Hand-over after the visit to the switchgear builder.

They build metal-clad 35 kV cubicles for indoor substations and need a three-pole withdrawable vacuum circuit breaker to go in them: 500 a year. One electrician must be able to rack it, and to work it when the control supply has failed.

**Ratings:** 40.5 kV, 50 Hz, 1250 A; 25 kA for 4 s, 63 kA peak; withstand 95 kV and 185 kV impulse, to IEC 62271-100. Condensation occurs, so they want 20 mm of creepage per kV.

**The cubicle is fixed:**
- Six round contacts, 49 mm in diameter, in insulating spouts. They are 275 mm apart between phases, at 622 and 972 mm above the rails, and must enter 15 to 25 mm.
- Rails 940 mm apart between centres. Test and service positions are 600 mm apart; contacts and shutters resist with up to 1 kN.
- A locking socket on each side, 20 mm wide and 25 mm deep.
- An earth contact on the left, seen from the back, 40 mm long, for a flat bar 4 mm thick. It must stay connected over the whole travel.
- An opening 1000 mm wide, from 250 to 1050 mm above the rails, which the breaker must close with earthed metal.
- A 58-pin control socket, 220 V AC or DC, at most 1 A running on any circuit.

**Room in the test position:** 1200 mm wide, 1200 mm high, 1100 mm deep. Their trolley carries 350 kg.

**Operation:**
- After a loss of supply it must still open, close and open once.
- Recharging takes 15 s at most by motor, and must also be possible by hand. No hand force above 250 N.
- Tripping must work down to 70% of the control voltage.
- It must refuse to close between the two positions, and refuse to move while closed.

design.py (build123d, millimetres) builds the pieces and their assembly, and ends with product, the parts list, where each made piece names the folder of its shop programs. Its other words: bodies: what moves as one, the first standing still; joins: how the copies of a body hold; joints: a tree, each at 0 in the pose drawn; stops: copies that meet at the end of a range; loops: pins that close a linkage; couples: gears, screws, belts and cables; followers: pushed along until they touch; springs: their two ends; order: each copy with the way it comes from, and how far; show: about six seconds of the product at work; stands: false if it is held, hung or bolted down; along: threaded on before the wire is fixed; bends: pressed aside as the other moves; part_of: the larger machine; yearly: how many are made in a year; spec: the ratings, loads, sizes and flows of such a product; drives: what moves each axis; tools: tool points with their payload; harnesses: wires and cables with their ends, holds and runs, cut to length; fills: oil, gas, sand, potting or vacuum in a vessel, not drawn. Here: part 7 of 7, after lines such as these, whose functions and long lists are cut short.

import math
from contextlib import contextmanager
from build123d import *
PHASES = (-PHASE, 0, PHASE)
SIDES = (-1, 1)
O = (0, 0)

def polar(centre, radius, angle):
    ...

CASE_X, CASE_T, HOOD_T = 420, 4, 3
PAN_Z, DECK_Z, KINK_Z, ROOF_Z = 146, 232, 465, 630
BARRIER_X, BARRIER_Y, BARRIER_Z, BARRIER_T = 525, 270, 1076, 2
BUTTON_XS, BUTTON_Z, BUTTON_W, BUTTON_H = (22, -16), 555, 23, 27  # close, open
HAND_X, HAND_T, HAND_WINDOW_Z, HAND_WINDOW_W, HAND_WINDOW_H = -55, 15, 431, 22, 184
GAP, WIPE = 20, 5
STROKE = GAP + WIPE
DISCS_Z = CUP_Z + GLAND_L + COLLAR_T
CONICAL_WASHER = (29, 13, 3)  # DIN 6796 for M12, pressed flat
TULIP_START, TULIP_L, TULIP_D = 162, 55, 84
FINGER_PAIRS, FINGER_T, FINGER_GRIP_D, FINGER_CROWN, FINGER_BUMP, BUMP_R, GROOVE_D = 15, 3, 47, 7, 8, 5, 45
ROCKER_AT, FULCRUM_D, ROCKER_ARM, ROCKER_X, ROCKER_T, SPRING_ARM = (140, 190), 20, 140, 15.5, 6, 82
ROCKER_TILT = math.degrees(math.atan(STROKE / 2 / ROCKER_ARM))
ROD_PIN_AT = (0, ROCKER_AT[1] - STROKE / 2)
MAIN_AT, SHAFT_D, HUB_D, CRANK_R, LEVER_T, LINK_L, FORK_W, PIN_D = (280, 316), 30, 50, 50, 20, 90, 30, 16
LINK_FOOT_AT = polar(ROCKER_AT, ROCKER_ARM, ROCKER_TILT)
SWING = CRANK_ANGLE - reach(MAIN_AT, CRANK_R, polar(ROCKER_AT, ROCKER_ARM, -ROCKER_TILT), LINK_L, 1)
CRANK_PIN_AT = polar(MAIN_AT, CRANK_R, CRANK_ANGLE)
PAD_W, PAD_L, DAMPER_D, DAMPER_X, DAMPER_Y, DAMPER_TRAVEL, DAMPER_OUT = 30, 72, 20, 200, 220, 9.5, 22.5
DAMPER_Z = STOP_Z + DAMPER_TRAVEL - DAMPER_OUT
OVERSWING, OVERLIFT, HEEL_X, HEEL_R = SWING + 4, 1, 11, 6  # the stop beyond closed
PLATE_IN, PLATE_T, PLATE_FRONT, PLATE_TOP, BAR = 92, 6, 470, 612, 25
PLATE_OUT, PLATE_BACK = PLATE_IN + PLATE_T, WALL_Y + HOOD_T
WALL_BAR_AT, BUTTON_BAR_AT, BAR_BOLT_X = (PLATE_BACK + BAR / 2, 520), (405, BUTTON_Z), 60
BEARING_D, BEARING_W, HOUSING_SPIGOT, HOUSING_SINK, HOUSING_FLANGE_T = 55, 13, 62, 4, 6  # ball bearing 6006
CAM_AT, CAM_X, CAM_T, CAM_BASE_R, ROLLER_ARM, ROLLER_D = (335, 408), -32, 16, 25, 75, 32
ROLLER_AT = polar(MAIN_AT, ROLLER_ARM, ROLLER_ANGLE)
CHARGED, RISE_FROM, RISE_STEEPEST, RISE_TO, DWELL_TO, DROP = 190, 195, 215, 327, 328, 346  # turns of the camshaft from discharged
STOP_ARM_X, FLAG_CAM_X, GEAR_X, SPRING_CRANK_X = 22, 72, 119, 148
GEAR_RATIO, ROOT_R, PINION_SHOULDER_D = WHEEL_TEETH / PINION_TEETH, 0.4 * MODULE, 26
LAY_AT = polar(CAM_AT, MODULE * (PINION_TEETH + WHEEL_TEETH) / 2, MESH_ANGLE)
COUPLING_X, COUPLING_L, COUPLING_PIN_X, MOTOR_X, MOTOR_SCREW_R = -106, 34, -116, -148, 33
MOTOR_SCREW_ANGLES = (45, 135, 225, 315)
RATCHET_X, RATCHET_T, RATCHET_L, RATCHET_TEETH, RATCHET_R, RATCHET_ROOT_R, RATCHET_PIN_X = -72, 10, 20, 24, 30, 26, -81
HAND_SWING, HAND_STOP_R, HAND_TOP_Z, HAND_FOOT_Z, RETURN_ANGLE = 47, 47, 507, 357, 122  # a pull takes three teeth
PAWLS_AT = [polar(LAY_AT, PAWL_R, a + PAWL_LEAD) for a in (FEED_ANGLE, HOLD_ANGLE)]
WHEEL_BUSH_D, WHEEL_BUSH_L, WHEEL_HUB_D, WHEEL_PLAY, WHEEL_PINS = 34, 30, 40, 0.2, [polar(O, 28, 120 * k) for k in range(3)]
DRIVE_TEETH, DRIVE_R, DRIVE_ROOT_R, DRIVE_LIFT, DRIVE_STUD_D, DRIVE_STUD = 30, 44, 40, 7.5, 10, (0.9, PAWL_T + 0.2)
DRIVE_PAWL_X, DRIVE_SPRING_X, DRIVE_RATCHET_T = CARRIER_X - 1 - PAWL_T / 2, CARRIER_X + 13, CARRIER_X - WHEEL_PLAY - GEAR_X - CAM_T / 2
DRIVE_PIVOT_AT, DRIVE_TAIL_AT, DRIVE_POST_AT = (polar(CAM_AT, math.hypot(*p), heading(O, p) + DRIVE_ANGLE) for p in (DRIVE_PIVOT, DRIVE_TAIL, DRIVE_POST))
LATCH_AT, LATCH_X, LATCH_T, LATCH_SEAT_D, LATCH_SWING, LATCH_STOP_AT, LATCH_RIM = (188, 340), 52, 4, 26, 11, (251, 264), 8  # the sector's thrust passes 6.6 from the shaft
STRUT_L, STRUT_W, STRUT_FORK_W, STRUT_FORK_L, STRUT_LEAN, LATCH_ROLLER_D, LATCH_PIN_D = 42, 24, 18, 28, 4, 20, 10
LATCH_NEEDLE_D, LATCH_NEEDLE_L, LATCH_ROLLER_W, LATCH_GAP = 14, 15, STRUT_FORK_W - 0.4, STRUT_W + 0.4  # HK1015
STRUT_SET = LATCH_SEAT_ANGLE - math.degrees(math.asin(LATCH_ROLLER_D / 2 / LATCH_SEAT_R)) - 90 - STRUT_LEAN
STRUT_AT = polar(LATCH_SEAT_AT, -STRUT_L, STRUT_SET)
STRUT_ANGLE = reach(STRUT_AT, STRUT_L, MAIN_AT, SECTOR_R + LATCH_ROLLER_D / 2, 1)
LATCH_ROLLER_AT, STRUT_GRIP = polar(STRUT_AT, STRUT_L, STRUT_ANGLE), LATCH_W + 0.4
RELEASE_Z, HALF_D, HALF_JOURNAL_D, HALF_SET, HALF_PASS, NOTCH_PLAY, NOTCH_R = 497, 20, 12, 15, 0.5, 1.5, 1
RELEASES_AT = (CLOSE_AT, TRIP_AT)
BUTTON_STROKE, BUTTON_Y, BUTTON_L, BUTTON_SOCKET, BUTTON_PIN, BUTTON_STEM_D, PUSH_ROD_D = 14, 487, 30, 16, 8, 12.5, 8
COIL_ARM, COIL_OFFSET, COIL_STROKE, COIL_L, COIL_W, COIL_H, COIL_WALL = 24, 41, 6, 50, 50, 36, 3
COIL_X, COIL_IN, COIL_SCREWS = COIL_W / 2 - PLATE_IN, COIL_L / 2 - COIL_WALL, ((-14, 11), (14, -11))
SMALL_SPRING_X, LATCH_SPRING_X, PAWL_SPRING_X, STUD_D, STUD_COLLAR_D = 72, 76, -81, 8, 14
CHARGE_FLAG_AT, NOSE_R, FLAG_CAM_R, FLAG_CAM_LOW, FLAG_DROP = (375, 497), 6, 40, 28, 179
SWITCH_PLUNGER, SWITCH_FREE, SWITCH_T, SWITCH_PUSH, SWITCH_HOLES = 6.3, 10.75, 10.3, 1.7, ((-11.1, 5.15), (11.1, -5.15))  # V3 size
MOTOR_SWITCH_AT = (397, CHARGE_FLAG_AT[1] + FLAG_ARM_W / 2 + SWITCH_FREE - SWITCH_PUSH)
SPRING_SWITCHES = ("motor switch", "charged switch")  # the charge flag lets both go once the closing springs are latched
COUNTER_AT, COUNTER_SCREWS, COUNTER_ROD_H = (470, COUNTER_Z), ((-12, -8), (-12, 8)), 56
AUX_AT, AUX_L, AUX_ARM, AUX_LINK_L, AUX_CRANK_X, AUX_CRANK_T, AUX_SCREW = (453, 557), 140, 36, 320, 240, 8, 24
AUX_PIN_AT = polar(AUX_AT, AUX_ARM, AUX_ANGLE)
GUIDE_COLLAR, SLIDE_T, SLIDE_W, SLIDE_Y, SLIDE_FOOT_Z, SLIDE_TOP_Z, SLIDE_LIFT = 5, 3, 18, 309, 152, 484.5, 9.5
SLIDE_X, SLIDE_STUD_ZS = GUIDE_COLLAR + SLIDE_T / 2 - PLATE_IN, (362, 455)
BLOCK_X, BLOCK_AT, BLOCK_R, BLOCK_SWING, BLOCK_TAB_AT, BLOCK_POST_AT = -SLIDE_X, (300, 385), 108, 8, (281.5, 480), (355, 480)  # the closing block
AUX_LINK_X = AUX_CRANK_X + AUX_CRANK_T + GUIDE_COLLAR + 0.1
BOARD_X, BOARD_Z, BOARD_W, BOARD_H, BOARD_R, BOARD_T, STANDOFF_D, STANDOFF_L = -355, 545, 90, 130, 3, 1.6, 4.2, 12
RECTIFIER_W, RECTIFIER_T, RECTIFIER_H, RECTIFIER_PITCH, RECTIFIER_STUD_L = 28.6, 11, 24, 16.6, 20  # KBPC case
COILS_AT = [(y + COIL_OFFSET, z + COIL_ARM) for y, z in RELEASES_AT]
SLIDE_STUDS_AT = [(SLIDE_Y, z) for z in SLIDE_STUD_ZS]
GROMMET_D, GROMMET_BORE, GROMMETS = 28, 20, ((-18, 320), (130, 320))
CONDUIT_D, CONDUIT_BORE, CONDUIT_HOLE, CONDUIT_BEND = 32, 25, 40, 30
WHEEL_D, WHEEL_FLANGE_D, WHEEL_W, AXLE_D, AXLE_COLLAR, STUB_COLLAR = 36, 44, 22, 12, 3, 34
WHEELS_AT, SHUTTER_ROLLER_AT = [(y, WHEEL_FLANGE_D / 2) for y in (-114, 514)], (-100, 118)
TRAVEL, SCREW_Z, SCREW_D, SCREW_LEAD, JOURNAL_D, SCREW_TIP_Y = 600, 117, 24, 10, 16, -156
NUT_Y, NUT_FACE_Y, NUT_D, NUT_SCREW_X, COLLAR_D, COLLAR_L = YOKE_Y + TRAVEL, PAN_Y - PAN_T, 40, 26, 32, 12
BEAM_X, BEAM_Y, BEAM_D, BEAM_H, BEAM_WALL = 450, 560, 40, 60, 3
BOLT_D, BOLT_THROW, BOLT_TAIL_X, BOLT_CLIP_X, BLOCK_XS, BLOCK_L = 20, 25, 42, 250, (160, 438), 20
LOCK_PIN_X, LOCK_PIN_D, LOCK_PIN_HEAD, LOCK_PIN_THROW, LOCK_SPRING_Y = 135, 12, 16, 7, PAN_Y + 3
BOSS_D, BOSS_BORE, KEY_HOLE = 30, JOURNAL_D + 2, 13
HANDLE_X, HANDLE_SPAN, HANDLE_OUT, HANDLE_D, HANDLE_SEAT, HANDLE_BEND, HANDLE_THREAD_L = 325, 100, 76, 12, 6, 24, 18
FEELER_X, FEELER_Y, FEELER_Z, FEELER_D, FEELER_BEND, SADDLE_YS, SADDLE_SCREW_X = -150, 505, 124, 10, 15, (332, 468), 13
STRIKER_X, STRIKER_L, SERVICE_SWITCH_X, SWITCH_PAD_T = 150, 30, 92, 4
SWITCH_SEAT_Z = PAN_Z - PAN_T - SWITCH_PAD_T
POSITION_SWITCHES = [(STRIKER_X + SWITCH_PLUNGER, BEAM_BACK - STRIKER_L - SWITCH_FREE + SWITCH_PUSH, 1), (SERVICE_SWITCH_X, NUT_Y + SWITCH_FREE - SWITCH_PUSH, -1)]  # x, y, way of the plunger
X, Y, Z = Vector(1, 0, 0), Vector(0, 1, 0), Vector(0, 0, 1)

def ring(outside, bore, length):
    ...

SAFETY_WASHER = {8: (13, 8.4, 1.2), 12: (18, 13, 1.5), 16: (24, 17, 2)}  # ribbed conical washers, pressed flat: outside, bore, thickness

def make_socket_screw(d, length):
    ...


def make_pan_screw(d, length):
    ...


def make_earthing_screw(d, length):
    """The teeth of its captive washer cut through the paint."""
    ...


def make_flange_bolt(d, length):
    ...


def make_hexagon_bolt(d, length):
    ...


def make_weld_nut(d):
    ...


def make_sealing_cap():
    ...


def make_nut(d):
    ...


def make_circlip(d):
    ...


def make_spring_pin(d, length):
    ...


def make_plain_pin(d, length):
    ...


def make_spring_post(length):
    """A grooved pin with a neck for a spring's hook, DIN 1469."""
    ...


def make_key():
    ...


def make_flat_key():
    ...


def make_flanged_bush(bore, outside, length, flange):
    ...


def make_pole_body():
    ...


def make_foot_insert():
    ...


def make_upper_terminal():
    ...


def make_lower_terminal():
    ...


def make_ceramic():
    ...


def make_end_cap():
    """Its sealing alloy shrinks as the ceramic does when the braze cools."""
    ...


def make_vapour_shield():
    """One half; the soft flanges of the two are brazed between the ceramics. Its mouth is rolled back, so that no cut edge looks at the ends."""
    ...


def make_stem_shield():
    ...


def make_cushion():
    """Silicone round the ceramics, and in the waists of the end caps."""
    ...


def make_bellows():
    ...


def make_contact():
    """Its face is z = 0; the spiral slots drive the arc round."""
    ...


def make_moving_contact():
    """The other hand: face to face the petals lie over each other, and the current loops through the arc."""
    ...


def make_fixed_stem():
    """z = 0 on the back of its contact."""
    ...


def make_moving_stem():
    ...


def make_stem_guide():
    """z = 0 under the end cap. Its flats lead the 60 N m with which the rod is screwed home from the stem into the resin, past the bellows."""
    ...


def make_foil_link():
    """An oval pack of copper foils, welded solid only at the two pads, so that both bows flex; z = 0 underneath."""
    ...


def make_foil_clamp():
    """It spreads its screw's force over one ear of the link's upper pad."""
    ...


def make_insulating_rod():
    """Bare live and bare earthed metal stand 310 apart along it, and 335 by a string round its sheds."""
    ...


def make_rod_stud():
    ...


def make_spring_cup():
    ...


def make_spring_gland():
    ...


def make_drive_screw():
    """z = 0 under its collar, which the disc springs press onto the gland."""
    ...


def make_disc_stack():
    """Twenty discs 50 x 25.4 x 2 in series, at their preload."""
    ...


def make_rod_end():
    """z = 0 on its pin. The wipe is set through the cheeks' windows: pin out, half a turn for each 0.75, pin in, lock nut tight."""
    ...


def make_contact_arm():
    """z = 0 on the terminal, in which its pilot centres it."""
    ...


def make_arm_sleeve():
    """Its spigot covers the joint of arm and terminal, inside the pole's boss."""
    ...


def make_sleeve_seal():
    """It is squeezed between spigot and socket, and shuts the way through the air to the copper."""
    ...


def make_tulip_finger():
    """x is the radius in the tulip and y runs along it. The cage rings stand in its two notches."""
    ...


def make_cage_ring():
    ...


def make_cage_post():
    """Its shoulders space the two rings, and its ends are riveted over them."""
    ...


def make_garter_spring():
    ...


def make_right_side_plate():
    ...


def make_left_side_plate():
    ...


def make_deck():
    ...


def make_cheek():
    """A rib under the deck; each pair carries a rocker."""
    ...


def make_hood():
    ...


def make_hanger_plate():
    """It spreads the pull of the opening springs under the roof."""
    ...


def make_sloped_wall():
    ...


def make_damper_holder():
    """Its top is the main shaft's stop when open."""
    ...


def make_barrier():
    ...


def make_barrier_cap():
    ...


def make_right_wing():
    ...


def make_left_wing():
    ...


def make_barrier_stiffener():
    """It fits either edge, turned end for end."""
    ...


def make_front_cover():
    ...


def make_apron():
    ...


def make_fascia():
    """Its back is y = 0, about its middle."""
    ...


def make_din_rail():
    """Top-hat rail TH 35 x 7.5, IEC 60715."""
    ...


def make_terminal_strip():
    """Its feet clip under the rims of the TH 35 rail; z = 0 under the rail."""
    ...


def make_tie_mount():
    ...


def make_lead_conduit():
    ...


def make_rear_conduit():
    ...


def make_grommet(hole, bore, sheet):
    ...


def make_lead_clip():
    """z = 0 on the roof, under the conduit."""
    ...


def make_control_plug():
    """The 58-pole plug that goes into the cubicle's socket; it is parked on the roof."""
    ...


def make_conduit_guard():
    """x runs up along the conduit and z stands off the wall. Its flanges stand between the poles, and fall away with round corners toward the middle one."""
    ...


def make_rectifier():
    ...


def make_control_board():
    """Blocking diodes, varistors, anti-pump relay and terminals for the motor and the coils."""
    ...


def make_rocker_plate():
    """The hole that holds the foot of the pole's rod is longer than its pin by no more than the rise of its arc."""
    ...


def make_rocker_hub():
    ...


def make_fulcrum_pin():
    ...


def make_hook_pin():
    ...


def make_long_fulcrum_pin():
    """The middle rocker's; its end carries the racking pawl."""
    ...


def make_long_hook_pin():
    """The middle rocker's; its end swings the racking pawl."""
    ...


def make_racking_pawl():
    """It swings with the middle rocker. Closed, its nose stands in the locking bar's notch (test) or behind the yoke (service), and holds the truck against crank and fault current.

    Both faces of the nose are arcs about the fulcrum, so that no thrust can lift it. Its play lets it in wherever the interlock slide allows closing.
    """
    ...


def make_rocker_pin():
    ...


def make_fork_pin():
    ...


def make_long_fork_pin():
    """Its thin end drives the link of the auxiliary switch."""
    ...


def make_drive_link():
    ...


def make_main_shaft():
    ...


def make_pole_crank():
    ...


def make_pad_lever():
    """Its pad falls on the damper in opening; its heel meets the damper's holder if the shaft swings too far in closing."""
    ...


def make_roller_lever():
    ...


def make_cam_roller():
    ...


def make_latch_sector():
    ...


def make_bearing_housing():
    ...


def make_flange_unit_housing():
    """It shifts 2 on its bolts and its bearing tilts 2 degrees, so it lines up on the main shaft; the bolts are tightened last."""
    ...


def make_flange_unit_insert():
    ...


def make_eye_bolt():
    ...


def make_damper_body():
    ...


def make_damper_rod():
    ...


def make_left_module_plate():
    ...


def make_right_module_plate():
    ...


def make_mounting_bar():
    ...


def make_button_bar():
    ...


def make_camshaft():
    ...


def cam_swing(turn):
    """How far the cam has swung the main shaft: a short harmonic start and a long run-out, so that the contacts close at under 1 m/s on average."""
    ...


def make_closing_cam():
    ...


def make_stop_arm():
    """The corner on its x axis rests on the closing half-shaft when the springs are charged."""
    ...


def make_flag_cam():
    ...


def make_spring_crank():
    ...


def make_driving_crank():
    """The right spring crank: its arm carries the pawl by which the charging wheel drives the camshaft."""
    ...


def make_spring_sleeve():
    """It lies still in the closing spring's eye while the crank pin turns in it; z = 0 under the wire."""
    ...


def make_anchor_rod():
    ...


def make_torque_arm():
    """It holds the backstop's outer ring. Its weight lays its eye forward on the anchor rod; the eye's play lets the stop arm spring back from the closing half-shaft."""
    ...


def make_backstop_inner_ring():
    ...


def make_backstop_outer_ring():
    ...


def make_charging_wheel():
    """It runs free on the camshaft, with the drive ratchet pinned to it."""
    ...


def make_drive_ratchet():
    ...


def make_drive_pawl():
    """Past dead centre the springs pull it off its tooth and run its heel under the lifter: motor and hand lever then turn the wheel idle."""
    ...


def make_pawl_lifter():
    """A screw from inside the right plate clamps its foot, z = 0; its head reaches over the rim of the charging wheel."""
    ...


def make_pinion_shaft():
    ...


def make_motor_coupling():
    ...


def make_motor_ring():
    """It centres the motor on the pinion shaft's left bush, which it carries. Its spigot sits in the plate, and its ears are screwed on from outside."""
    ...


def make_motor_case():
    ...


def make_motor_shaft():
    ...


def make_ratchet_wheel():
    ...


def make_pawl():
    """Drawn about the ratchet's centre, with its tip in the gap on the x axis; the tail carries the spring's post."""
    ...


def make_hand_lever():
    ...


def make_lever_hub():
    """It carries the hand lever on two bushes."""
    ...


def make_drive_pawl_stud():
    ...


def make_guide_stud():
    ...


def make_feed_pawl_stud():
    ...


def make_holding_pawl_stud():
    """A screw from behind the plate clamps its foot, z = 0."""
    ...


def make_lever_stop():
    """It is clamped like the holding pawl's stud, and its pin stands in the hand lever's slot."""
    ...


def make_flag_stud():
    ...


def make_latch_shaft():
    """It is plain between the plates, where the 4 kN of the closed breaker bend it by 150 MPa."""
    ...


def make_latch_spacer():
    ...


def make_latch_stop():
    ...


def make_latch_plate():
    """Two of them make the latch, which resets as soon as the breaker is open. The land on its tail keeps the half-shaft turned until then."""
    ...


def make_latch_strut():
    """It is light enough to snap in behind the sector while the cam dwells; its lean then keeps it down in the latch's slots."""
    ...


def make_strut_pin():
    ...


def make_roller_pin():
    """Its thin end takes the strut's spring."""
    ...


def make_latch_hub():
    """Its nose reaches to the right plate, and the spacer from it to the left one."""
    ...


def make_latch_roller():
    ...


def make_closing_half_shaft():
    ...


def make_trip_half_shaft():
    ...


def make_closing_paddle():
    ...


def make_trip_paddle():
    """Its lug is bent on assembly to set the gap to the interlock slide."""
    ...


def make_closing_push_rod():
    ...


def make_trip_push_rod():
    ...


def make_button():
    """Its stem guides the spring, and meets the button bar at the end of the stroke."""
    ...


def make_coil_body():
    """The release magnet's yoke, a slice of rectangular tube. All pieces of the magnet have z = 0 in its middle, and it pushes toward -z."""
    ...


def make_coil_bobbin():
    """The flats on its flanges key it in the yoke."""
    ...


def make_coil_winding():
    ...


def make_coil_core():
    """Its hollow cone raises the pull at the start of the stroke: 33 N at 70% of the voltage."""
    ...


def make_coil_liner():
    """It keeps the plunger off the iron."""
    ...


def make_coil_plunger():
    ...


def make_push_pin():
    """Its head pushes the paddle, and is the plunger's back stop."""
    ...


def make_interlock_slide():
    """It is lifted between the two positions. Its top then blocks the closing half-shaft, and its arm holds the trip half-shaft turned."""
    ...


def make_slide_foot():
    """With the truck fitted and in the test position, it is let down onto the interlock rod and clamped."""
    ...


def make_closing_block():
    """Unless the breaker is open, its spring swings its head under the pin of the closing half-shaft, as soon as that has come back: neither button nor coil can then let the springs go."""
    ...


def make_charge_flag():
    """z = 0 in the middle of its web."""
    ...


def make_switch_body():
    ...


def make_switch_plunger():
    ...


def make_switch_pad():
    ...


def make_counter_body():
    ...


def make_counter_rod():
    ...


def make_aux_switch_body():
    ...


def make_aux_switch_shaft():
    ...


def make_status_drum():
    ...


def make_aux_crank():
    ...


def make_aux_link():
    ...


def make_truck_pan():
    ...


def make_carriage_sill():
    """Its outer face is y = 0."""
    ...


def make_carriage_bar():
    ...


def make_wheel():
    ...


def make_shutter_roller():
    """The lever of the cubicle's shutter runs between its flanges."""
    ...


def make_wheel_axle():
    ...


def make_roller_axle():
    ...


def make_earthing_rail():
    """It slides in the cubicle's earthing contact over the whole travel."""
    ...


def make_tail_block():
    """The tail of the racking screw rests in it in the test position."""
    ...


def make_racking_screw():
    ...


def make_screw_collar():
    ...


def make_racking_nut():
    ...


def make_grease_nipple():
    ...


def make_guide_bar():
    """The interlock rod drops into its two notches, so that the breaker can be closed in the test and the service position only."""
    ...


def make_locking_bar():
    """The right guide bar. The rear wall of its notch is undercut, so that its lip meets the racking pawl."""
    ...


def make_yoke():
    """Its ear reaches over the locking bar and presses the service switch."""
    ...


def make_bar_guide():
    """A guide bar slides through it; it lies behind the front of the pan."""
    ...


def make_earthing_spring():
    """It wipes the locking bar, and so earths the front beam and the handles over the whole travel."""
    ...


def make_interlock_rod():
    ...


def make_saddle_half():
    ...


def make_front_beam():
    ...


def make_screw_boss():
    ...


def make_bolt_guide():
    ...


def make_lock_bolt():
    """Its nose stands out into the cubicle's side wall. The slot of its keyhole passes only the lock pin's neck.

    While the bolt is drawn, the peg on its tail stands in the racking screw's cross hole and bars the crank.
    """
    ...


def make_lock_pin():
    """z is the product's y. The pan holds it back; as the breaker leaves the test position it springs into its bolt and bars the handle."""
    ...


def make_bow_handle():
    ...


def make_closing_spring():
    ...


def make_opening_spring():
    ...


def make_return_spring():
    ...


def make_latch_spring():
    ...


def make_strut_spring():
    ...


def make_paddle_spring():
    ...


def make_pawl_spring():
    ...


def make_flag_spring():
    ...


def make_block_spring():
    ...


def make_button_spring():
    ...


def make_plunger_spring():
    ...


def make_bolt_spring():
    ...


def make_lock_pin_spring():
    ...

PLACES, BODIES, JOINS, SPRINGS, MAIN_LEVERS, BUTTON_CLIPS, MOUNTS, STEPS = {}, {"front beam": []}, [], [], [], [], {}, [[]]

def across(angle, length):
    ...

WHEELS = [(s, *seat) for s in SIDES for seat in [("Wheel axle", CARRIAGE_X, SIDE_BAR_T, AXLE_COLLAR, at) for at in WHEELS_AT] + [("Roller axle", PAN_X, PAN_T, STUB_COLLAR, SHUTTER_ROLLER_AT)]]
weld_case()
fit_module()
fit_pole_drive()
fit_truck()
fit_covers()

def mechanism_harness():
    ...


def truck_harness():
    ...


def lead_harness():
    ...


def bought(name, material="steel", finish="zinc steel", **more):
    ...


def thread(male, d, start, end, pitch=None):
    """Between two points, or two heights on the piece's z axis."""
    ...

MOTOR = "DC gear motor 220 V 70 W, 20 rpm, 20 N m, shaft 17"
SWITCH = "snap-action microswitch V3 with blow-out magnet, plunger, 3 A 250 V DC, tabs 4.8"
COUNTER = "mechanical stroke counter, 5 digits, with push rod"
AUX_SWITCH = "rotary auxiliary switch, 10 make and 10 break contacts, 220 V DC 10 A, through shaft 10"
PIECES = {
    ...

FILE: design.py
    "Motor case": bought(MOTOR, finish="black paint", grams=3300, threads=[thread(False, 6, (*p, 0), (*p, 14)) for p in [polar(O, MOTOR_SCREW_R, a) for a in MOTOR_SCREW_ANGLES]]),
    "Motor shaft": bought(MOTOR, finish="bright steel", grams=70),
    "Switch body": bought(SWITCH, "pbt", "black plastic", grams=6.1),
    "Switch plunger": bought(SWITCH, "pbt", "red plastic", grams=0.1),
    "Counter body": bought(COUNTER, "ABS", "black plastic", grams=70, threads=[thread(False, 4, (PLATE_IN - FLAG_CAM_X, *p), (PLATE_IN - FLAG_CAM_X - 8, *p)) for p in COUNTER_SCREWS]),
    "Counter rod": bought(COUNTER, finish="bright steel", grams=9),
    "Aux switch body": bought(AUX_SWITCH, "PC", "dark grey plastic", grams=520, threads=[thread(False, 5, (0, s * AUX_SCREW, 0), (0, s * AUX_SCREW, 9)) for s in SIDES]),
    "Aux switch shaft": bought(AUX_SWITCH, finish="bright steel", grams=115),
    "DIN rail": bought("DIN rail TH 35 x 7.5, 244 long"),
    "Terminal strip": bought("row of 46 DIN rail terminals 2.5 mm2, 500 V 24 A, with end plates and two jumpers", "PA66", "#c9d0d0 plastic", grams=370),
    "Control plug": bought("secondary plug, 58 pins, 250 V 10 A, with hood", "PC", "#d3d6d8 plastic", grams=260),
    "Lead conduit": bought("corrugated conduit 20, polyamide", "PA6", "black plastic", grams=20, flexible=True),
    "Rear conduit": bought("corrugated conduit 32, polyamide", "PA6", "black plastic", grams=100, flexible=True),
    "Tie mount": bought("self-adhesive cable tie mount 20 x 20, polyamide", "PA66", "white plastic", grams=1),
    "Lead clip": bought("one-hole conduit clip 20, polyamide, for M6", "PA6", "black plastic", grams=3),
}


def copies(piece, name):
    return [place * piece for place in PLACES[name]]


if __name__ == "__main__":
    assembly = Compound(children=[
        *copies(make_closing_spring(), "Closing spring"),  # Closing spring
        *copies(make_opening_spring(), "Opening spring"),  # Opening spring
        *copies(make_return_spring(), "Return spring"),  # Return spring
        *copies(make_latch_spring(), "Latch spring"),  # Latch spring
        *copies(make_strut_spring(), "Strut spring"),  # Strut spring
        *copies(make_paddle_spring(), "Paddle spring"),  # Paddle spring
        *copies(make_pawl_spring(), "Pawl spring"),  # Pawl spring
        *copies(make_flag_spring(), "Flag spring"),  # Flag spring
        *copies(make_block_spring(), "Block spring"),  # Block spring
        *copies(make_button_spring(), "Button spring"),  # Button spring
        *copies(make_bolt_spring(), "Bolt spring"),  # Bolt spring
        *copies(make_lock_pin_spring(), "Lock pin spring"),  # Lock pin spring
        *copies(make_pole_body(), "Pole body"),  # Pole body
        *copies(make_insulating_rod(), "Insulating rod"),  # Insulating rod
        *copies(make_arm_sleeve(), "Arm sleeve"),  # Arm sleeve
        *copies(make_sleeve_seal(), "Sleeve seal"),  # Sleeve seal
        *copies(make_foot_insert(), "Foot insert"),  # Foot insert
        *copies(make_upper_terminal(), "Upper terminal"),  # Upper terminal
        *copies(make_lower_terminal(), "Lower terminal"),  # Lower terminal
        *copies(make_contact_arm(), "Contact arm"),  # Contact arm
        *copies(make_tulip_finger(), "Tulip finger"),  # Tulip finger
        *copies(make_earthing_rail(), "Earthing rail"),  # Earthing rail
        *copies(make_fixed_stem(), "Fixed stem"),  # Fixed stem
        *copies(make_moving_stem(), "Moving stem"),  # Moving stem
        *copies(make_foil_link(), "Foil link"),  # Foil link
        *copies(make_foil_clamp(), "Foil clamp"),  # Foil clamp
        *copies(make_contact(), "Contact"),  # Contact
        *copies(make_moving_contact(), "Moving contact"),  # Moving contact
        *copies(make_ceramic(), "Ceramic"),  # Ceramic
        *copies(make_end_cap(), "End cap"),  # End cap
        *copies(make_vapour_shield(), "Vapour shield"),  # Vapour shield
        *copies(make_stem_shield(), "Stem shield"),  # Stem shield
        *copies(make_bellows(), "Bellows"),  # Bellows
        *copies(make_cage_ring(), "Cage ring"),  # Cage ring
        *copies(make_cage_post(), "Cage post"),  # Cage post
        *copies(make_bow_handle(), "Bow handle"),  # Bow handle
        *copies(make_cushion(), "Cushion"),  # Cushion
        *copies(make_stem_guide(), "Stem guide"),  # Stem guide
        *copies(make_left_side_plate(), "Left side plate"),  # Left side plate
        *copies(make_right_side_plate(), "Right side plate"),  # Right side plate
        *copies(make_deck(), "Deck"),  # Deck
        *copies(make_cheek(), "Cheek"),  # Cheek
        *copies(make_hood(), "Hood"),  # Hood
        *copies(make_hanger_plate(), "Hanger plate"),  # Hanger plate
        *copies(make_sloped_wall(), "Sloped wall"),  # Sloped wall
        *copies(make_damper_holder(), "Damper holder"),  # Damper holder
        *copies(make_barrier(), "Barrier"),  # Barrier
        *copies(make_barrier_cap(), "Barrier cap"),  # Barrier cap
        *copies(make_left_wing(), "Left wing"),  # Left wing
        *copies(make_right_wing(), "Right wing"),  # Right wing
        *copies(make_barrier_stiffener(), "Barrier stiffener"),  # Barrier stiffener
        *copies(make_front_cover(), "Front cover"),  # Front cover
        *copies(make_apron(), "Apron"),  # Apron
        *copies(make_fascia(), "Fascia"),  # Fascia
        *copies(make_conduit_guard(), "Conduit guard"),  # Conduit guard
        *copies(make_truck_pan(), "Truck pan"),  # Truck pan
        *copies(make_carriage_sill(), "Carriage sill"),  # Carriage sill
        *copies(make_carriage_bar(), "Carriage bar"),  # Carriage bar
        *copies(make_front_beam(), "Front beam"),  # Front beam
        *copies(make_screw_boss(), "Screw boss"),  # Screw boss
        *copies(make_guide_bar(), "Guide bar"),  # Guide bar
        *copies(make_locking_bar(), "Locking bar"),  # Locking bar
        *copies(make_earthing_spring(), "Earthing spring"),  # Earthing spring
        *copies(make_bar_guide(), "Bar guide"),  # Bar guide
        *copies(make_yoke(), "Yoke"),  # Yoke
        *copies(make_bolt_guide(), "Bolt guide"),  # Bolt guide
        *copies(make_interlock_rod(), "Interlock rod"),  # Interlock rod
        *copies(make_left_module_plate(), "Left module plate"),  # Left module plate
        *copies(make_right_module_plate(), "Right module plate"),  # Right module plate
        *copies(make_mounting_bar(), "Mounting bar"),  # Mounting bar
        *copies(make_button_bar(), "Button bar"),  # Button bar
        *copies(make_closing_paddle(), "Closing paddle"),  # Closing paddle
        *copies(make_trip_paddle(), "Trip paddle"),  # Trip paddle
        *copies(make_interlock_slide(), "Interlock slide"),  # Interlock slide
        *copies(make_slide_foot(), "Slide foot"),  # Slide foot
        *copies(make_closing_block(), "Closing block"),  # Closing block
        *copies(make_racking_pawl(), "Racking pawl"),  # Racking pawl
        *copies(make_long_fulcrum_pin(), "Long fulcrum pin"),  # Long fulcrum pin
        *copies(make_long_hook_pin(), "Long hook pin"),  # Long hook pin
        *copies(make_aux_crank(), "Aux crank"),  # Aux crank
        *copies(make_aux_link(), "Aux link"),  # Aux link
        *copies(make_rocker_plate(), "Rocker plate"),  # Rocker plate
        *copies(make_rocker_hub(), "Rocker hub"),  # Rocker hub
        *copies(make_rod_stud(), "Rod stud"),  # Rod stud
        *copies(make_spring_cup(), "Spring cup"),  # Spring cup
        *copies(make_spring_gland(), "Spring gland"),  # Spring gland
        *copies(make_drive_screw(), "Drive screw"),  # Drive screw
        *copies(make_wheel(), "Wheel"),  # Wheel
        *copies(make_shutter_roller(), "Shutter roller"),  # Shutter roller
        *copies(make_wheel_axle(), "Wheel axle"),  # Wheel axle
        *copies(make_roller_axle(), "Roller axle"),  # Roller axle
        *copies(make_racking_screw(), "Racking screw"),  # Racking screw
        *copies(make_lock_bolt(), "Lock bolt"),  # Lock bolt
        *copies(make_lock_pin(), "Lock pin"),  # Lock pin
        *copies(make_anchor_rod(), "Anchor rod"),  # Anchor rod
        *copies(make_motor_coupling(), "Motor coupling"),  # Motor coupling
        *copies(make_drive_link(), "Drive link"),  # Drive link
        *copies(make_pole_crank(), "Pole crank"),  # Pole crank
        *copies(make_pad_lever(), "Pad lever"),  # Pad lever
        *copies(make_roller_lever(), "Roller lever"),  # Roller lever
        *copies(make_charging_wheel(), "Charging wheel"),  # Charging wheel
        *copies(make_drive_ratchet(), "Drive ratchet"),  # Drive ratchet
        *copies(make_drive_pawl(), "Drive pawl"),  # Drive pawl
        *copies(make_drive_pawl_stud(), "Drive pawl stud"),  # Drive pawl stud
        *copies(make_pawl_lifter(), "Pawl lifter"),  # Pawl lifter
        *copies(make_main_shaft(), "Main shaft"),  # Main shaft
        *copies(make_camshaft(), "Camshaft"),  # Camshaft
        *copies(make_pinion_shaft(), "Pinion shaft"),  # Pinion shaft
        *copies(make_spring_crank(), "Spring crank"),  # Spring crank
        *copies(make_driving_crank(), "Driving crank"),  # Driving crank
        *copies(make_spring_sleeve(), "Spring sleeve"),  # Spring sleeve
        *copies(make_rod_end(), "Rod end"),  # Rod end
        *copies(make_fulcrum_pin(), "Fulcrum pin"),  # Fulcrum pin
        *copies(make_hook_pin(), "Hook pin"),  # Hook pin
        *copies(make_rocker_pin(), "Rocker pin"),  # Rocker pin
        *copies(make_fork_pin(), "Fork pin"),  # Fork pin
        *copies(make_long_fork_pin(), "Long fork pin"),  # Long fork pin
        *copies(make_latch_shaft(), "Latch shaft"),  # Latch shaft
        *copies(make_latch_spacer(), "Latch spacer"),  # Latch spacer
        *copies(make_closing_cam(), "Closing cam"),  # Closing cam
        *copies(make_cam_roller(), "Cam roller"),  # Cam roller
        *copies(make_stop_arm(), "Stop arm"),  # Stop arm
        *copies(make_latch_sector(), "Latch sector"),  # Latch sector
        *copies(make_latch_plate(), "Latch plate"),  # Latch plate
        *copies(make_latch_roller(), "Latch roller"),  # Latch roller
        *copies(make_latch_strut(), "Latch strut"),  # Latch strut
        *copies(make_strut_pin(), "Strut pin"),  # Strut pin
        *copies(make_roller_pin(), "Roller pin"),  # Roller pin
        *copies(make_latch_stop(), "Latch stop"),  # Latch stop
        *copies(make_ratchet_wheel(), "Ratchet wheel"),  # Ratchet wheel
        *copies(make_pawl(), "Pawl"),  # Pawl
        *copies(make_closing_half_shaft(), "Closing half-shaft"),  # Closing half-shaft
        *copies(make_trip_half_shaft(), "Trip half-shaft"),  # Trip half-shaft
        *copies(make_guide_stud(), "Guide stud"),  # Guide stud
        *copies(make_feed_pawl_stud(), "Feed pawl stud"),  # Feed pawl stud
        *copies(make_holding_pawl_stud(), "Holding pawl stud"),  # Holding pawl stud
        *copies(make_flag_stud(), "Flag stud"),  # Flag stud
        *copies(make_closing_push_rod(), "Closing push rod"),  # Closing push rod
        *copies(make_trip_push_rod(), "Trip push rod"),  # Trip push rod
        *copies(make_screw_collar(), "Screw collar"),  # Screw collar
        *copies(make_latch_hub(), "Latch hub"),  # Latch hub
        *copies(make_racking_nut(), "Racking nut"),  # Racking nut
        *copies(make_grease_nipple(), "Grease nipple"),  # Grease nipple
        *copies(make_hand_lever(), "Hand lever"),  # Hand lever
        *copies(make_lever_hub(), "Lever hub"),  # Lever hub
        *copies(make_lever_stop(), "Lever stop"),  # Lever stop
        *copies(make_motor_ring(), "Motor ring"),  # Motor ring
        *copies(make_tail_block(), "Tail block"),  # Tail block
        *copies(make_bearing_housing(), "Bearing housing"),  # Bearing housing
        *copies(make_torque_arm(), "Torque arm"),  # Torque arm
        *copies(make_flag_cam(), "Flag cam"),  # Flag cam
        *copies(make_saddle_half(), "Saddle half"),  # Saddle half
        *copies(make_charge_flag(), "Charge flag"),  # Charge flag
        *copies(make_status_drum(), "Status drum"),  # Status drum
        *copies(make_control_board(), "Control board"),  # Control board
        *copies(make_socket_screw(4, 12), "Socket screw M4x12"),  # Socket screw M4x12
        *copies(make_socket_screw(3, 10), "Socket screw M3x10"),  # Socket screw M3x10
        *copies(make_socket_screw(4, 8), "Socket screw M4x8"),  # Socket screw M4x8
        *copies(make_socket_screw(5, 12), "Socket screw M5x12"),  # Socket screw M5x12
        *copies(make_socket_screw(5, 16), "Socket screw M5x16"),  # Socket screw M5x16
        *copies(make_socket_screw(5, 20), "Socket screw M5x20"),  # Socket screw M5x20
        *copies(make_socket_screw(6, 12), "Socket screw M6x12"),  # Socket screw M6x12
        *copies(make_socket_screw(6, 16), "Socket screw M6x16"),  # Socket screw M6x16
        *copies(make_socket_screw(6, 25), "Socket screw M6x25"),  # Socket screw M6x25
        *copies(make_socket_screw(6, 50), "Socket screw M6x50"),  # Socket screw M6x50
        *copies(make_socket_screw(6, 55), "Socket screw M6x55"),  # Socket screw M6x55
        *copies(make_socket_screw(8, 12), "Socket screw M8x12"),  # Socket screw M8x12
        *copies(make_socket_screw(8, 16), "Socket screw M8x16"),  # Socket screw M8x16
        *copies(make_socket_screw(8, 25), "Socket screw M8x25"),  # Socket screw M8x25
        *copies(make_socket_screw(12, 50), "Socket screw M12x50"),  # Socket screw M12x50
        *copies(make_socket_screw(16, 55), "Socket screw M16x55"),  # Socket screw M16x55
        *copies(make_pan_screw(3, 6), "Pan screw M3x6"),  # Pan screw M3x6
        *copies(make_pan_screw(3, 20), "Pan screw M3x20"),  # Pan screw M3x20
        *copies(make_pan_screw(3, 30), "Pan screw M3x30"),  # Pan screw M3x30
        *copies(make_pan_screw(5, 10), "Pan screw M5x10"),  # Pan screw M5x10
        *copies(make_pan_screw(6, 10), "Pan screw M6x10"),  # Pan screw M6x10
        *copies(make_pan_screw(6, 12), "Pan screw M6x12"),  # Pan screw M6x12
        *copies(make_earthing_screw(6, 12), "Earthing screw M6x12"),  # Earthing screw M6x12
        *copies(make_earthing_screw(6, 16), "Earthing screw M6x16"),  # Earthing screw M6x16
        *copies(make_flange_bolt(8, 20), "Flange bolt M8x20"),  # Flange bolt M8x20
        *copies(make_flange_bolt(10, 20), "Flange bolt M10x20"),  # Flange bolt M10x20
        *copies(make_flange_bolt(10, 25), "Flange bolt M10x25"),  # Flange bolt M10x25
        *copies(make_flange_bolt(12, 30), "Flange bolt M12x30"),  # Flange bolt M12x30
        *copies(make_hexagon_bolt(12, 25), "Hexagon bolt M12x25"),  # Hexagon bolt M12x25
        *copies(make_nut(5), "Nut M5"),  # Nut M5
        *copies(make_nut(3), "Nut M3"),  # Nut M3
        *copies(make_nut(6), "Nut M6"),  # Nut M6
        *copies(make_nut(8), "Nut M8"),  # Nut M8
        *copies(make_nut(10), "Nut M10"),  # Nut M10
        *copies(make_nut(12), "Nut M12"),  # Nut M12
        *copies(make_circlip(8), "Circlip 8"),  # Circlip 8
        *copies(make_circlip(10), "Circlip 10"),  # Circlip 10
        *copies(make_circlip(12), "Circlip 12"),  # Circlip 12
        *copies(make_circlip(16), "Circlip 16"),  # Circlip 16
        *copies(make_circlip(20), "Circlip 20"),  # Circlip 20
        *copies(make_circlip(30), "Circlip 30"),  # Circlip 30
        *copies(make_spring_pin(3, 20), "Spring pin 3x20"),  # Spring pin 3x20
        *copies(make_spring_pin(5, 32), "Spring pin 5x32"),  # Spring pin 5x32
        *copies(make_spring_pin(8, 28), "Spring pin 8x28"),  # Spring pin 8x28
        *copies(make_spring_pin(8, 50), "Spring pin 8x50"),  # Spring pin 8x50
        *copies(make_plain_pin(6, 36), "Grooved pin 6x36"),  # Grooved pin 6x36
        *copies(make_plain_pin(8, 50), "Grooved pin 8x50"),  # Grooved pin 8x50
        *copies(make_spring_post(16), "Spring post 16"),  # Spring post 16
        *copies(make_spring_post(20), "Spring post 20"),  # Spring post 20
        *copies(make_spring_post(25), "Spring post 25"),  # Spring post 25
        *copies(make_spring_post(30), "Spring post 30"),  # Spring post 30
        *copies(make_spring_post(45), "Spring post 45"),  # Spring post 45
        *copies(make_button(), "Closing button"),  # Closing button
        *copies(make_button(), "Trip button"),  # Trip button
        *copies(make_nut(16), "Thin nut M16x1.5"),  # Thin nut M16x1.5
        *copies(make_nut(20), "Thin nut M20x1.5"),  # Thin nut M20x1.5
        *copies(make_weld_nut(10), "Weld nut"),  # Weld nut
        *copies(make_weld_nut(6), "Weld nut M6"),  # Weld nut M6
        *copies(make_weld_nut(5), "Weld nut M5"),  # Weld nut M5
        *copies(make_pan_screw(4.2, 13), "Tapping screw"),  # Tapping screw
        *copies(ring(STANDOFF_D, 3, STANDOFF_L), "Standoff"),  # Standoff
        *copies(make_sealing_cap(), "Sealing cap"),  # Sealing cap
        *copies(ring(*CONICAL_WASHER), "Conical washer"),  # Conical washer
        *copies(ring(*SAFETY_WASHER[8]), "Safety washer 8"),  # Safety washer 8
        *copies(ring(*SAFETY_WASHER[12]), "Safety washer 12"),  # Safety washer 12
        *copies(ring(*SAFETY_WASHER[16]), "Safety washer 16"),  # Safety washer 16
        *copies(ring(28, BOLT_D, 2), "Shim ring"),  # Shim ring
        *copies(ring(14, STUD_D, 1), "Small shim ring"),  # Small shim ring
        *copies(ring(50, 40, 1), "Getter"),  # Getter
        *copies(make_plain_pin(6, STRIKER_L), "Striker stud"),  # Striker stud
        *copies(make_plain_pin(5, RECTIFIER_STUD_L), "Rectifier stud"),  # Rectifier stud
        *copies(make_rectifier(), "Rectifier"),  # Rectifier
        *copies(ring(38, SHAFT_D, BEARING_W), "Bearing inner ring"),  # Bearing inner ring
        *copies(ring(BEARING_D, 38.2, BEARING_W), "Bearing outer ring"),  # Bearing outer ring
        *copies(ring(22, PIN_D, CAM_T), "Needle bearing"),  # Needle bearing
        *copies(ring(LATCH_NEEDLE_D, LATCH_PIN_D, LATCH_NEEDLE_L), "Latch needle bearing"),  # Latch needle bearing
        *copies(ring(WHEEL_BUSH_D, SHAFT_D, WHEEL_BUSH_L), "Charging wheel bush"),  # Charging wheel bush
        *copies(make_flange_unit_housing(), "Flange unit housing"),  # Flange unit housing
        *copies(make_flange_unit_insert(), "Flange unit insert"),  # Flange unit insert
        *copies(ring(40, 17, 12), "Motor clutch"),  # Motor clutch
        *copies(make_backstop_inner_ring(), "Backstop inner ring"),  # Backstop inner ring
        *copies(make_backstop_outer_ring(), "Backstop outer ring"),  # Backstop outer ring
        *copies(make_flat_key(), "Flat key"),  # Flat key
        *copies(ring(16, AXLE_D, 20), "Wheel bush"),  # Wheel bush
        *copies(ring(BOSS_BORE, JOURNAL_D, 15), "Yoke bush"),  # Yoke bush
        *copies(make_flanged_bush(20, 23, 16.5, 30), "Bush 20x16"),  # Bush 20x16
        *copies(make_flanged_bush(20, 23, 11.5, 30), "Bush 20x11"),  # Bush 20x11
        *copies(make_flanged_bush(16, 18, 12, 24), "Bush 16x12"),  # Bush 16x12
        *copies(make_flanged_bush(12, 14, 7, 20), "Bush 12x7"),  # Bush 12x7
        *copies(make_grommet(GROMMET_D, GROMMET_BORE, HOOD_T), "Grommet"),  # Grommet
        *copies(make_grommet(GROMMET_D, 16, CASE_T), "Deck grommet"),  # Deck grommet
        *copies(make_tie_mount(), "Tie mount"),  # Tie mount
        *copies(make_grommet(GROMMET_D, GROMMET_BORE, PLATE_T), "Plate grommet"),  # Plate grommet
        *copies(make_grommet(CONDUIT_HOLE, CONDUIT_D, HOOD_T), "Wall grommet"),  # Wall grommet
        *copies(make_grommet(CONDUIT_HOLE, CONDUIT_D, BARRIER_T), "Barrier grommet"),  # Barrier grommet
        *copies(make_garter_spring(), "Garter spring"),  # Garter spring
        *copies(make_disc_stack(), "Disc stack"),  # Disc stack
        *copies(make_eye_bolt(), "Eye bolt"),  # Eye bolt
        *copies(make_key(), "Key"),  # Key
        *copies(make_damper_body(), "Damper body"),  # Damper body
        *copies(make_damper_rod(), "Damper rod"),  # Damper rod
        *copies(make_motor_case(), "Motor case"),  # Motor case
        *copies(make_motor_shaft(), "Motor shaft"),  # Motor shaft
        *copies(make_coil_body(), "Coil body"),  # Coil body
        *copies(make_coil_bobbin(), "Coil bobbin"),  # Coil bobbin
        *copies(make_coil_winding(), "Coil winding"),  # Coil winding
        *copies(make_coil_core(), "Coil core"),  # Coil core
        *copies(make_coil_liner(), "Coil liner"),  # Coil liner
        *copies(make_push_pin(), "Push pin"),  # Push pin
        *copies(make_plunger_spring(), "Plunger spring"),  # Plunger spring
        *copies(make_coil_plunger(), "Coil plunger"),  # Coil plunger
        *copies(make_switch_body(), "Switch body"),  # Switch body
        *copies(make_switch_pad(), "Switch pad"),  # Switch pad
        *copies(make_switch_plunger(), "Switch plunger"),  # Switch plunger
        *copies(make_counter_body(), "Counter body"),  # Counter body
        *copies(make_counter_rod(), "Counter rod"),  # Counter rod
        *copies(make_aux_switch_body(), "Aux switch body"),  # Aux switch body
        *copies(make_aux_switch_shaft(), "Aux switch shaft"),  # Aux switch shaft
        *copies(make_din_rail(), "DIN rail"),  # DIN rail
        *copies(make_terminal_strip(), "Terminal strip"),  # Terminal strip
        *copies(make_control_plug(), "Control plug"),  # Control plug
        *copies(make_lead_conduit(), "Lead conduit"),  # Lead conduit
        *copies(make_rear_conduit(), "Rear conduit"),  # Rear conduit
        *copies(make_lead_clip(), "Lead clip"),  # Lead clip
    ])


def joint(kind, name, at, axis, span=None, on="truck", **more):
    return {"name": name, "type": kind, "on": on, "moves": name, "at": list(at), "axis": list(axis), **({"range": list(span)} if span else {}), **more}


def hinge(name, x, at, span=None, **more):
    return joint("hinge", name, (x, *at), X, span, **more)


def follower(name, toward, *touching):
    return {"joint": name, "between": list(touching), "toward": toward}


def stop(name, at, *touching):
    return {"joint": name, "at": at, "between": list(touching)}


def charged(turn):
    return {"charging wheel": turn, "camshaft": turn}


def racked(distance):
    return {"racking screw": 360 * distance / SCREW_LEAD, **{f"wheel {k}": math.degrees(2 * distance / WHEEL_D) for k, wheel in enumerate(WHEELS, 1) if wheel[-1] in WHEELS_AT}}


POLES = list(enumerate(PHASES, 1))
RELEASES = list(zip((1, 2), ("closing", "trip"), RELEASES_AT, BUTTON_XS, COILS_AT))
RACKING_TURN = 360 * TRAVEL / SCREW_LEAD
PLUNGER_RANGE = (-SWITCH_PUSH, 0.5)

product = {
    "name": "40.5 kV withdrawable vacuum circuit breaker",
    "yearly": 500,
    "part_of": "40.5 kV metal-clad switchgear cubicle",
    "stands": True,  # on its four wheels; in the cubicle the two lock bolts hold the front beam
    "pieces": PIECES,
    "bodies": BODIES,
    "joins": JOINS,
    "joints": [
        joint("hinge", "racking screw", (0, BEAM_Y, SCREW_Z), -Y, (0, RACKING_TURN), on="front beam"),
        joint("slide", "truck", (0, NUT_Y, SCREW_Z), -Y, (0, TRAVEL), on="front beam"),
        *[joint("slide", side + " bolt", (s * HANDLE_X, BEAM_Y, SCREW_Z), -s * X, (0, BOLT_THROW), on="front beam") for s, side in zip(SIDES, ("left", "right"))],
        *[joint("slide", side + " lock pin", (s * LOCK_PIN_X, BEAM_Y, SCREW_Z), -Y, (0, LOCK_PIN_THROW), on="front beam") for s, side in zip(SIDES, ("left", "right"))],
        *[hinge(f"wheel {k}", s * (x + collar + WHEEL_W / 2), at) for k, (s, _, x, _, collar, at) in enumerate(WHEELS, 1)],
        joint("hinge", "interlock rod", (FEELER_X, SADDLE_YS[0], FEELER_Z), -Y, (0, 7.6)),
        joint("slide", "interlock slide", (SLIDE_X, *SLIDE_STUDS_AT[0]), Z, (0, SLIDE_LIFT)),
        *[joint("slide", name, (x - s * SWITCH_PLUNGER, y, SWITCH_SEAT_Z - SWITCH_T / 2), -s * Y, span)
          for name, (x, y, s), span in zip(("test switch", "service switch"), POSITION_SWITCHES, (PLUNGER_RANGE, (0, SWITCH_PUSH + 0.5)))],

        hinge("camshaft", 0, CAM_AT, after={"closing button": BUTTON_STROKE, "main shaft": -SWING}),  # it charges freely; the button frees the rest of its turn, in which it drives the main shaft
        hinge("charging wheel", GEAR_X, CAM_AT),  # its ratchet drives the camshaft through the drive pawl, from discharged to past dead centre
        hinge("drive pawl", DRIVE_PAWL_X, DRIVE_PIVOT_AT, (0, DRIVE_LIFT + 2), on="camshaft"),
        hinge("pinion shaft", 0, LAY_AT),  # the motor's shaft counts to it, but stands still behind its one-way clutch in hand charging
        hinge("hand lever", HAND_X, LAY_AT, (-HAND_SWING, 0)),  # its feed pawl drives the pinion shaft on each pull
        hinge("feed pawl", RATCHET_X, PAWLS_AT[0], (0, 12), on="hand lever"),
        hinge("holding pawl", RATCHET_X, PAWLS_AT[1], (0, 12)),
        hinge("main shaft", 0, MAIN_AT, (-OVERSWING, 0)),  # the cam throws it through its swing and runs on; it is let down 1.2 degrees onto the latch strut until tripped
        hinge("cam roller", CAM_X, ROLLER_AT, on="main shaft"),
        hinge("closing block", BLOCK_X, BLOCK_AT, (-BLOCK_SWING, 0)),
        hinge("latch", LATCH_X, LATCH_AT, (0, LATCH_SWING), after={"trip button": BUTTON_STROKE}),  # the sector throws it, through the strut, once button, coil or slide has turned the half-shaft
        hinge("latch strut", LATCH_X, STRUT_AT, (STRUT_SET - STRUT_ANGLE, 0), on="latch"),
        hinge("latch roller", LATCH_X, LATCH_ROLLER_AT, on="latch strut"),
        *[joint("slide", f"damper rod {k}", (s * DAMPER_X, DAMPER_Y, DAMPER_Z), Z, (0, DAMPER_TRAVEL)) for k, s in enumerate(SIDES, 1)],
        *[each for k, x in POLES for each in (
            hinge(f"link {k}", x, CRANK_PIN_AT, on="main shaft"),
            hinge(f"rocker {k}", x, ROCKER_AT),
            joint("slide", f"drive screw {k}", (x, *ROD_PIN_AT), Z, (0, STROKE + OVERLIFT)),
            joint("slide", f"stem {k}", (x, 0, DECK_Z + DISCS_Z), Z, (-WIPE - OVERLIFT, 0), on=f"drive screw {k}"))],
        *[each for _, name, at, x, coil in RELEASES for each in (
            hinge(name + " half-shaft", 0, at, (0, HALF_SET + (4 if name == "trip" else 2))),
            joint("slide", name + " button", (x, *BUTTON_BAR_AT), -Y, (0, BUTTON_STROKE)),
            joint("slide", name + " plunger", (COIL_X, *coil), -Y, (0, COIL_STROKE)))],
        hinge("charge flag", FLAG_CAM_X, CHARGE_FLAG_AT, (-7.8, 0)),
        *[joint("slide", name, (PLATE_IN - (k + 0.5) * SWITCH_T, MOTOR_SWITCH_AT[0] + SWITCH_PLUNGER, MOTOR_SWITCH_AT[1]), Z, PLUNGER_RANGE) for k, name in enumerate(SPRING_SWITCHES)],
        joint("slide", "counter rod", (FLAG_CAM_X, *COUNTER_AT), -Z, (0, 8)),
        hinge("auxiliary link", AUX_LINK_X, CRANK_PIN_AT, on="main shaft"),
        hinge("auxiliary switch", PLATE_OUT, AUX_AT),
    ],
    "stops": [
        stop("truck", 0, "Racking nut-1", "Screw collar-1"),
        stop("truck", TRAVEL, "Racking nut-1", "Yoke-1"),
        *[stop(side + " bolt", at, f"Bow handle-{k}", "Front beam-1") for k, side in enumerate(("left", "right"), 1) for at in (0, BOLT_THROW)],
        *[stop(side + " lock pin", LOCK_PIN_THROW, f"Lock pin-{k}", "Front beam-1") for k, side in enumerate(("left", "right"), 1)],
        *[stop("hand lever", at, "Hand lever-1", "Lever stop-1") for at in (-HAND_SWING, 0)],
        *[stop("latch", at, "Latch plate-1", "Latch stop-1") for at in (0, LATCH_SWING)],
        stop("interlock slide", 0, "Interlock slide-1", "Guide stud-1"),
        stop("interlock slide", SLIDE_LIFT, "Interlock slide-1", "Grooved pin 6x36-1"),
        stop("closing block", -BLOCK_SWING, "Closing block-1", "Main shaft-1"),
        *[stop(name + " button", 0, BUTTON_CLIPS[k - 1], "Button bar-1") for k, name, *_ in RELEASES],
        *[stop(name + " button", BUTTON_STROKE, name.capitalize() + " button-1", "Button bar-1") for _, name, *_ in RELEASES],
        *[stop(name + " plunger", at, f"{piece}-{k}", f"Coil core-{k}") for k, name, *_ in RELEASES for at, piece in ((0, "Push pin"), (COIL_STROKE, "Coil plunger"))],
        *[stop("main shaft", at, "Pad lever-1", "Damper holder-1") for at in (-OVERSWING, 0)],
    ],
    "loops": [
        *[{"between": [f"link {k}", f"rocker {k}"], "at": [x, *LINK_FOOT_AT], "axis": [1, 0, 0]} for k, x in POLES],
        *[{"between": [f"rocker {k}", f"drive screw {k}"], "type": "slot", "at": [x, *ROD_PIN_AT], "axis": [1, 0, 0], "along": list(across(ROCKER_TILT, 1))} for k, x in POLES],
        {"between": ["auxiliary link", "auxiliary switch"], "at": [AUX_LINK_X, *AUX_PIN_AT], "axis": [1, 0, 0]},
    ],
    "couples": [
        {"follows": "truck", "drive": "racking screw", "ratio": SCREW_LEAD / 360, "between": ["Racking nut-1", "Racking screw-1"], "starts": 2, "left": True},
        {"follows": "pinion shaft", "drive": "charging wheel", "ratio": -GEAR_RATIO, "between": ["Pinion shaft-1", "Charging wheel-1"]},
    ],
    "followers": [
        follower("interlock rod", -1, "Interlock rod-1", "Guide bar-1"),
        follower("interlock slide", -1, "Slide foot-1", "Interlock rod-1"),
        follower("latch strut", -1, "Latch roller-1", "Latch sector-1"),
        *[follower(f"stem {k}", 1, f"Moving contact-{k}", f"Contact-{k}") for k, _ in POLES],
        *[follower(f"damper rod {k}", 1, f"Damper rod-{k}", f"Pad lever-{k}") for k in (1, 2)],
        follower("closing half-shaft", -1, "Closing paddle-1", "Closing push rod-1", "Push pin-1"),
        follower("trip half-shaft", -1, "Trip paddle-1", "Trip push rod-1", "Push pin-2", "Interlock slide-1"),
        follower("closing block", -1, "Closing block-1", "Grooved pin 8x50-1", "Grooved pin 6x36-2"),
        follower("drive pawl", -1, "Drive pawl-1", "Drive ratchet-1", "Pawl lifter-1"),
        follower("holding pawl", -1, "Pawl-1", "Ratchet wheel-1"),
        follower("feed pawl", -1, "Pawl-2", "Ratchet wheel-1"),
        follower("charge flag", -1, "Charge flag-1", "Flag cam-1"),
        *[follower(name, -1, f"Switch plunger-{k}", "Charge flag-1") for k, name in enumerate(SPRING_SWITCHES, 1)],
        follower("counter rod", -1, "Counter rod-1", "Charge flag-1"),
        *[follower(side + " lock pin", 1, f"Lock pin-{k}", "Truck pan-1") for k, side in enumerate(("left", "right"), 1)],
        follower("test switch", -1, "Switch plunger-3", "Striker stud-1"),
        follower("service switch", -1, "Switch plunger-4", "Yoke-1"),
    ],
    "springs": SPRINGS,
    "bends": [["Earthing spring-1", "Locking bar-1"]],
    # Main circuit, 40.5 kV 1250 A: tulip, arm, upper terminal, fixed stem, contacts, moving stem, foil link, lower terminal, arm, tulip.
    # The earthing rail earths truck and case; screws with toothed washers bond barrier, wings, cover and apron to the case, and the earthing spring the front beam to the truck.
    "harnesses": [mechanism_harness(), truck_harness(), lead_harness()],
    "drives": [
        {"joint": "charging wheel", "by": ["Motor case-1", "Motor shaft-1"], "rated": 95, "peak": 135, "speed": 24, "brake": False},
        *[{"joint": name + " plunger", "by": [f"Coil body-{k}", f"Coil plunger-{k}"], "rated": 60, "peak": 100, "speed": 500, "brake": False} for k, name, *_ in RELEASES],
    ],
    "tools": [{"on": f"Contact arm-{k}", "at": list((place * Pos(0, 0, TULIP_START + TULIP_L - FINGER_BUMP)).position), "payload_kg": 0} for k, place in enumerate(PLACES["Contact arm"], 1)],
    "fills": [{"in": f"Ceramic-{2 * k}", "of": "vacuum", "litres": 1} for k, _ in POLES],
    "order": STEPS[0],
    "show": [
        {"move": {"left bolt": BOLT_THROW, "right bolt": BOLT_THROW, "hand lever": -HAND_SWING, **charged(HAND_SWING / GEAR_RATIO)}, "seconds": 0.4},
        {"move": {"left bolt": 0, "right bolt": 0, "hand lever": 0}, "seconds": 0.4},
        {"move": charged(CHARGED), "seconds": 1},
        {"move": {"charging wheel": 17 * 360 / DRIVE_TEETH}, "seconds": 0.2},
        {"move": racked(TRAVEL), "seconds": 1.5},
        {"move": {"closing button": BUTTON_STROKE}, "seconds": 0.2},
        *[{"move": {"camshaft": turn, "main shaft": cam_swing(min(turn + 8, RISE_TO))}, "seconds": 0.12, "steady": True} for turn in (220, 280, 300, RISE_TO - 8, 360)],
        {"move": {"closing button": 0}, "seconds": 0.3},
        {"move": {"trip plunger": COIL_STROKE}, "seconds": 0.2},
        {"move": {"latch": LATCH_SWING}, "seconds": 0.1},
        {"move": {"main shaft": 0}, "seconds": 0.3},
        {"move": {"latch": 0}, "seconds": 0.1},
        {"move": {"trip plunger": 0, **racked(0)}, "seconds": 1.5},
    ],
    "spec": {
        "volts": 40500, "amps": 1250, "hz": 50, "ka": 25, "bil_kv": 185, "watts_lost": 210,
        "size": [2 * BARRIER_X, None, BARRIER_Z],
        "grams": 280000,
        "mates": [*[[f"Contact arm-{k}", "tulip 49", list((place * Pos(0, 0, TULIP_START + TULIP_L)).position), [0, -1, 0]] for k, place in enumerate(PLACES["Contact arm"], 1)],
                  ["DIN rail-1", "DIN rail"]],
        "work": [{"drive": "racking screw", "by": "hand", "out": "truck", "travel": TRAVEL, "newtons": 1000}],
        "loads": [{"joint": "main shaft", "newton_metres": 250}, *[{"joint": name, "newton_metres": 90} for name in ("camshaft", "charging wheel")]],
        "swap": {"pull": [0, 1, 0], "grip": "Bow handle-1", "release": "left bolt", "live": False, "tools": True},
    },
}
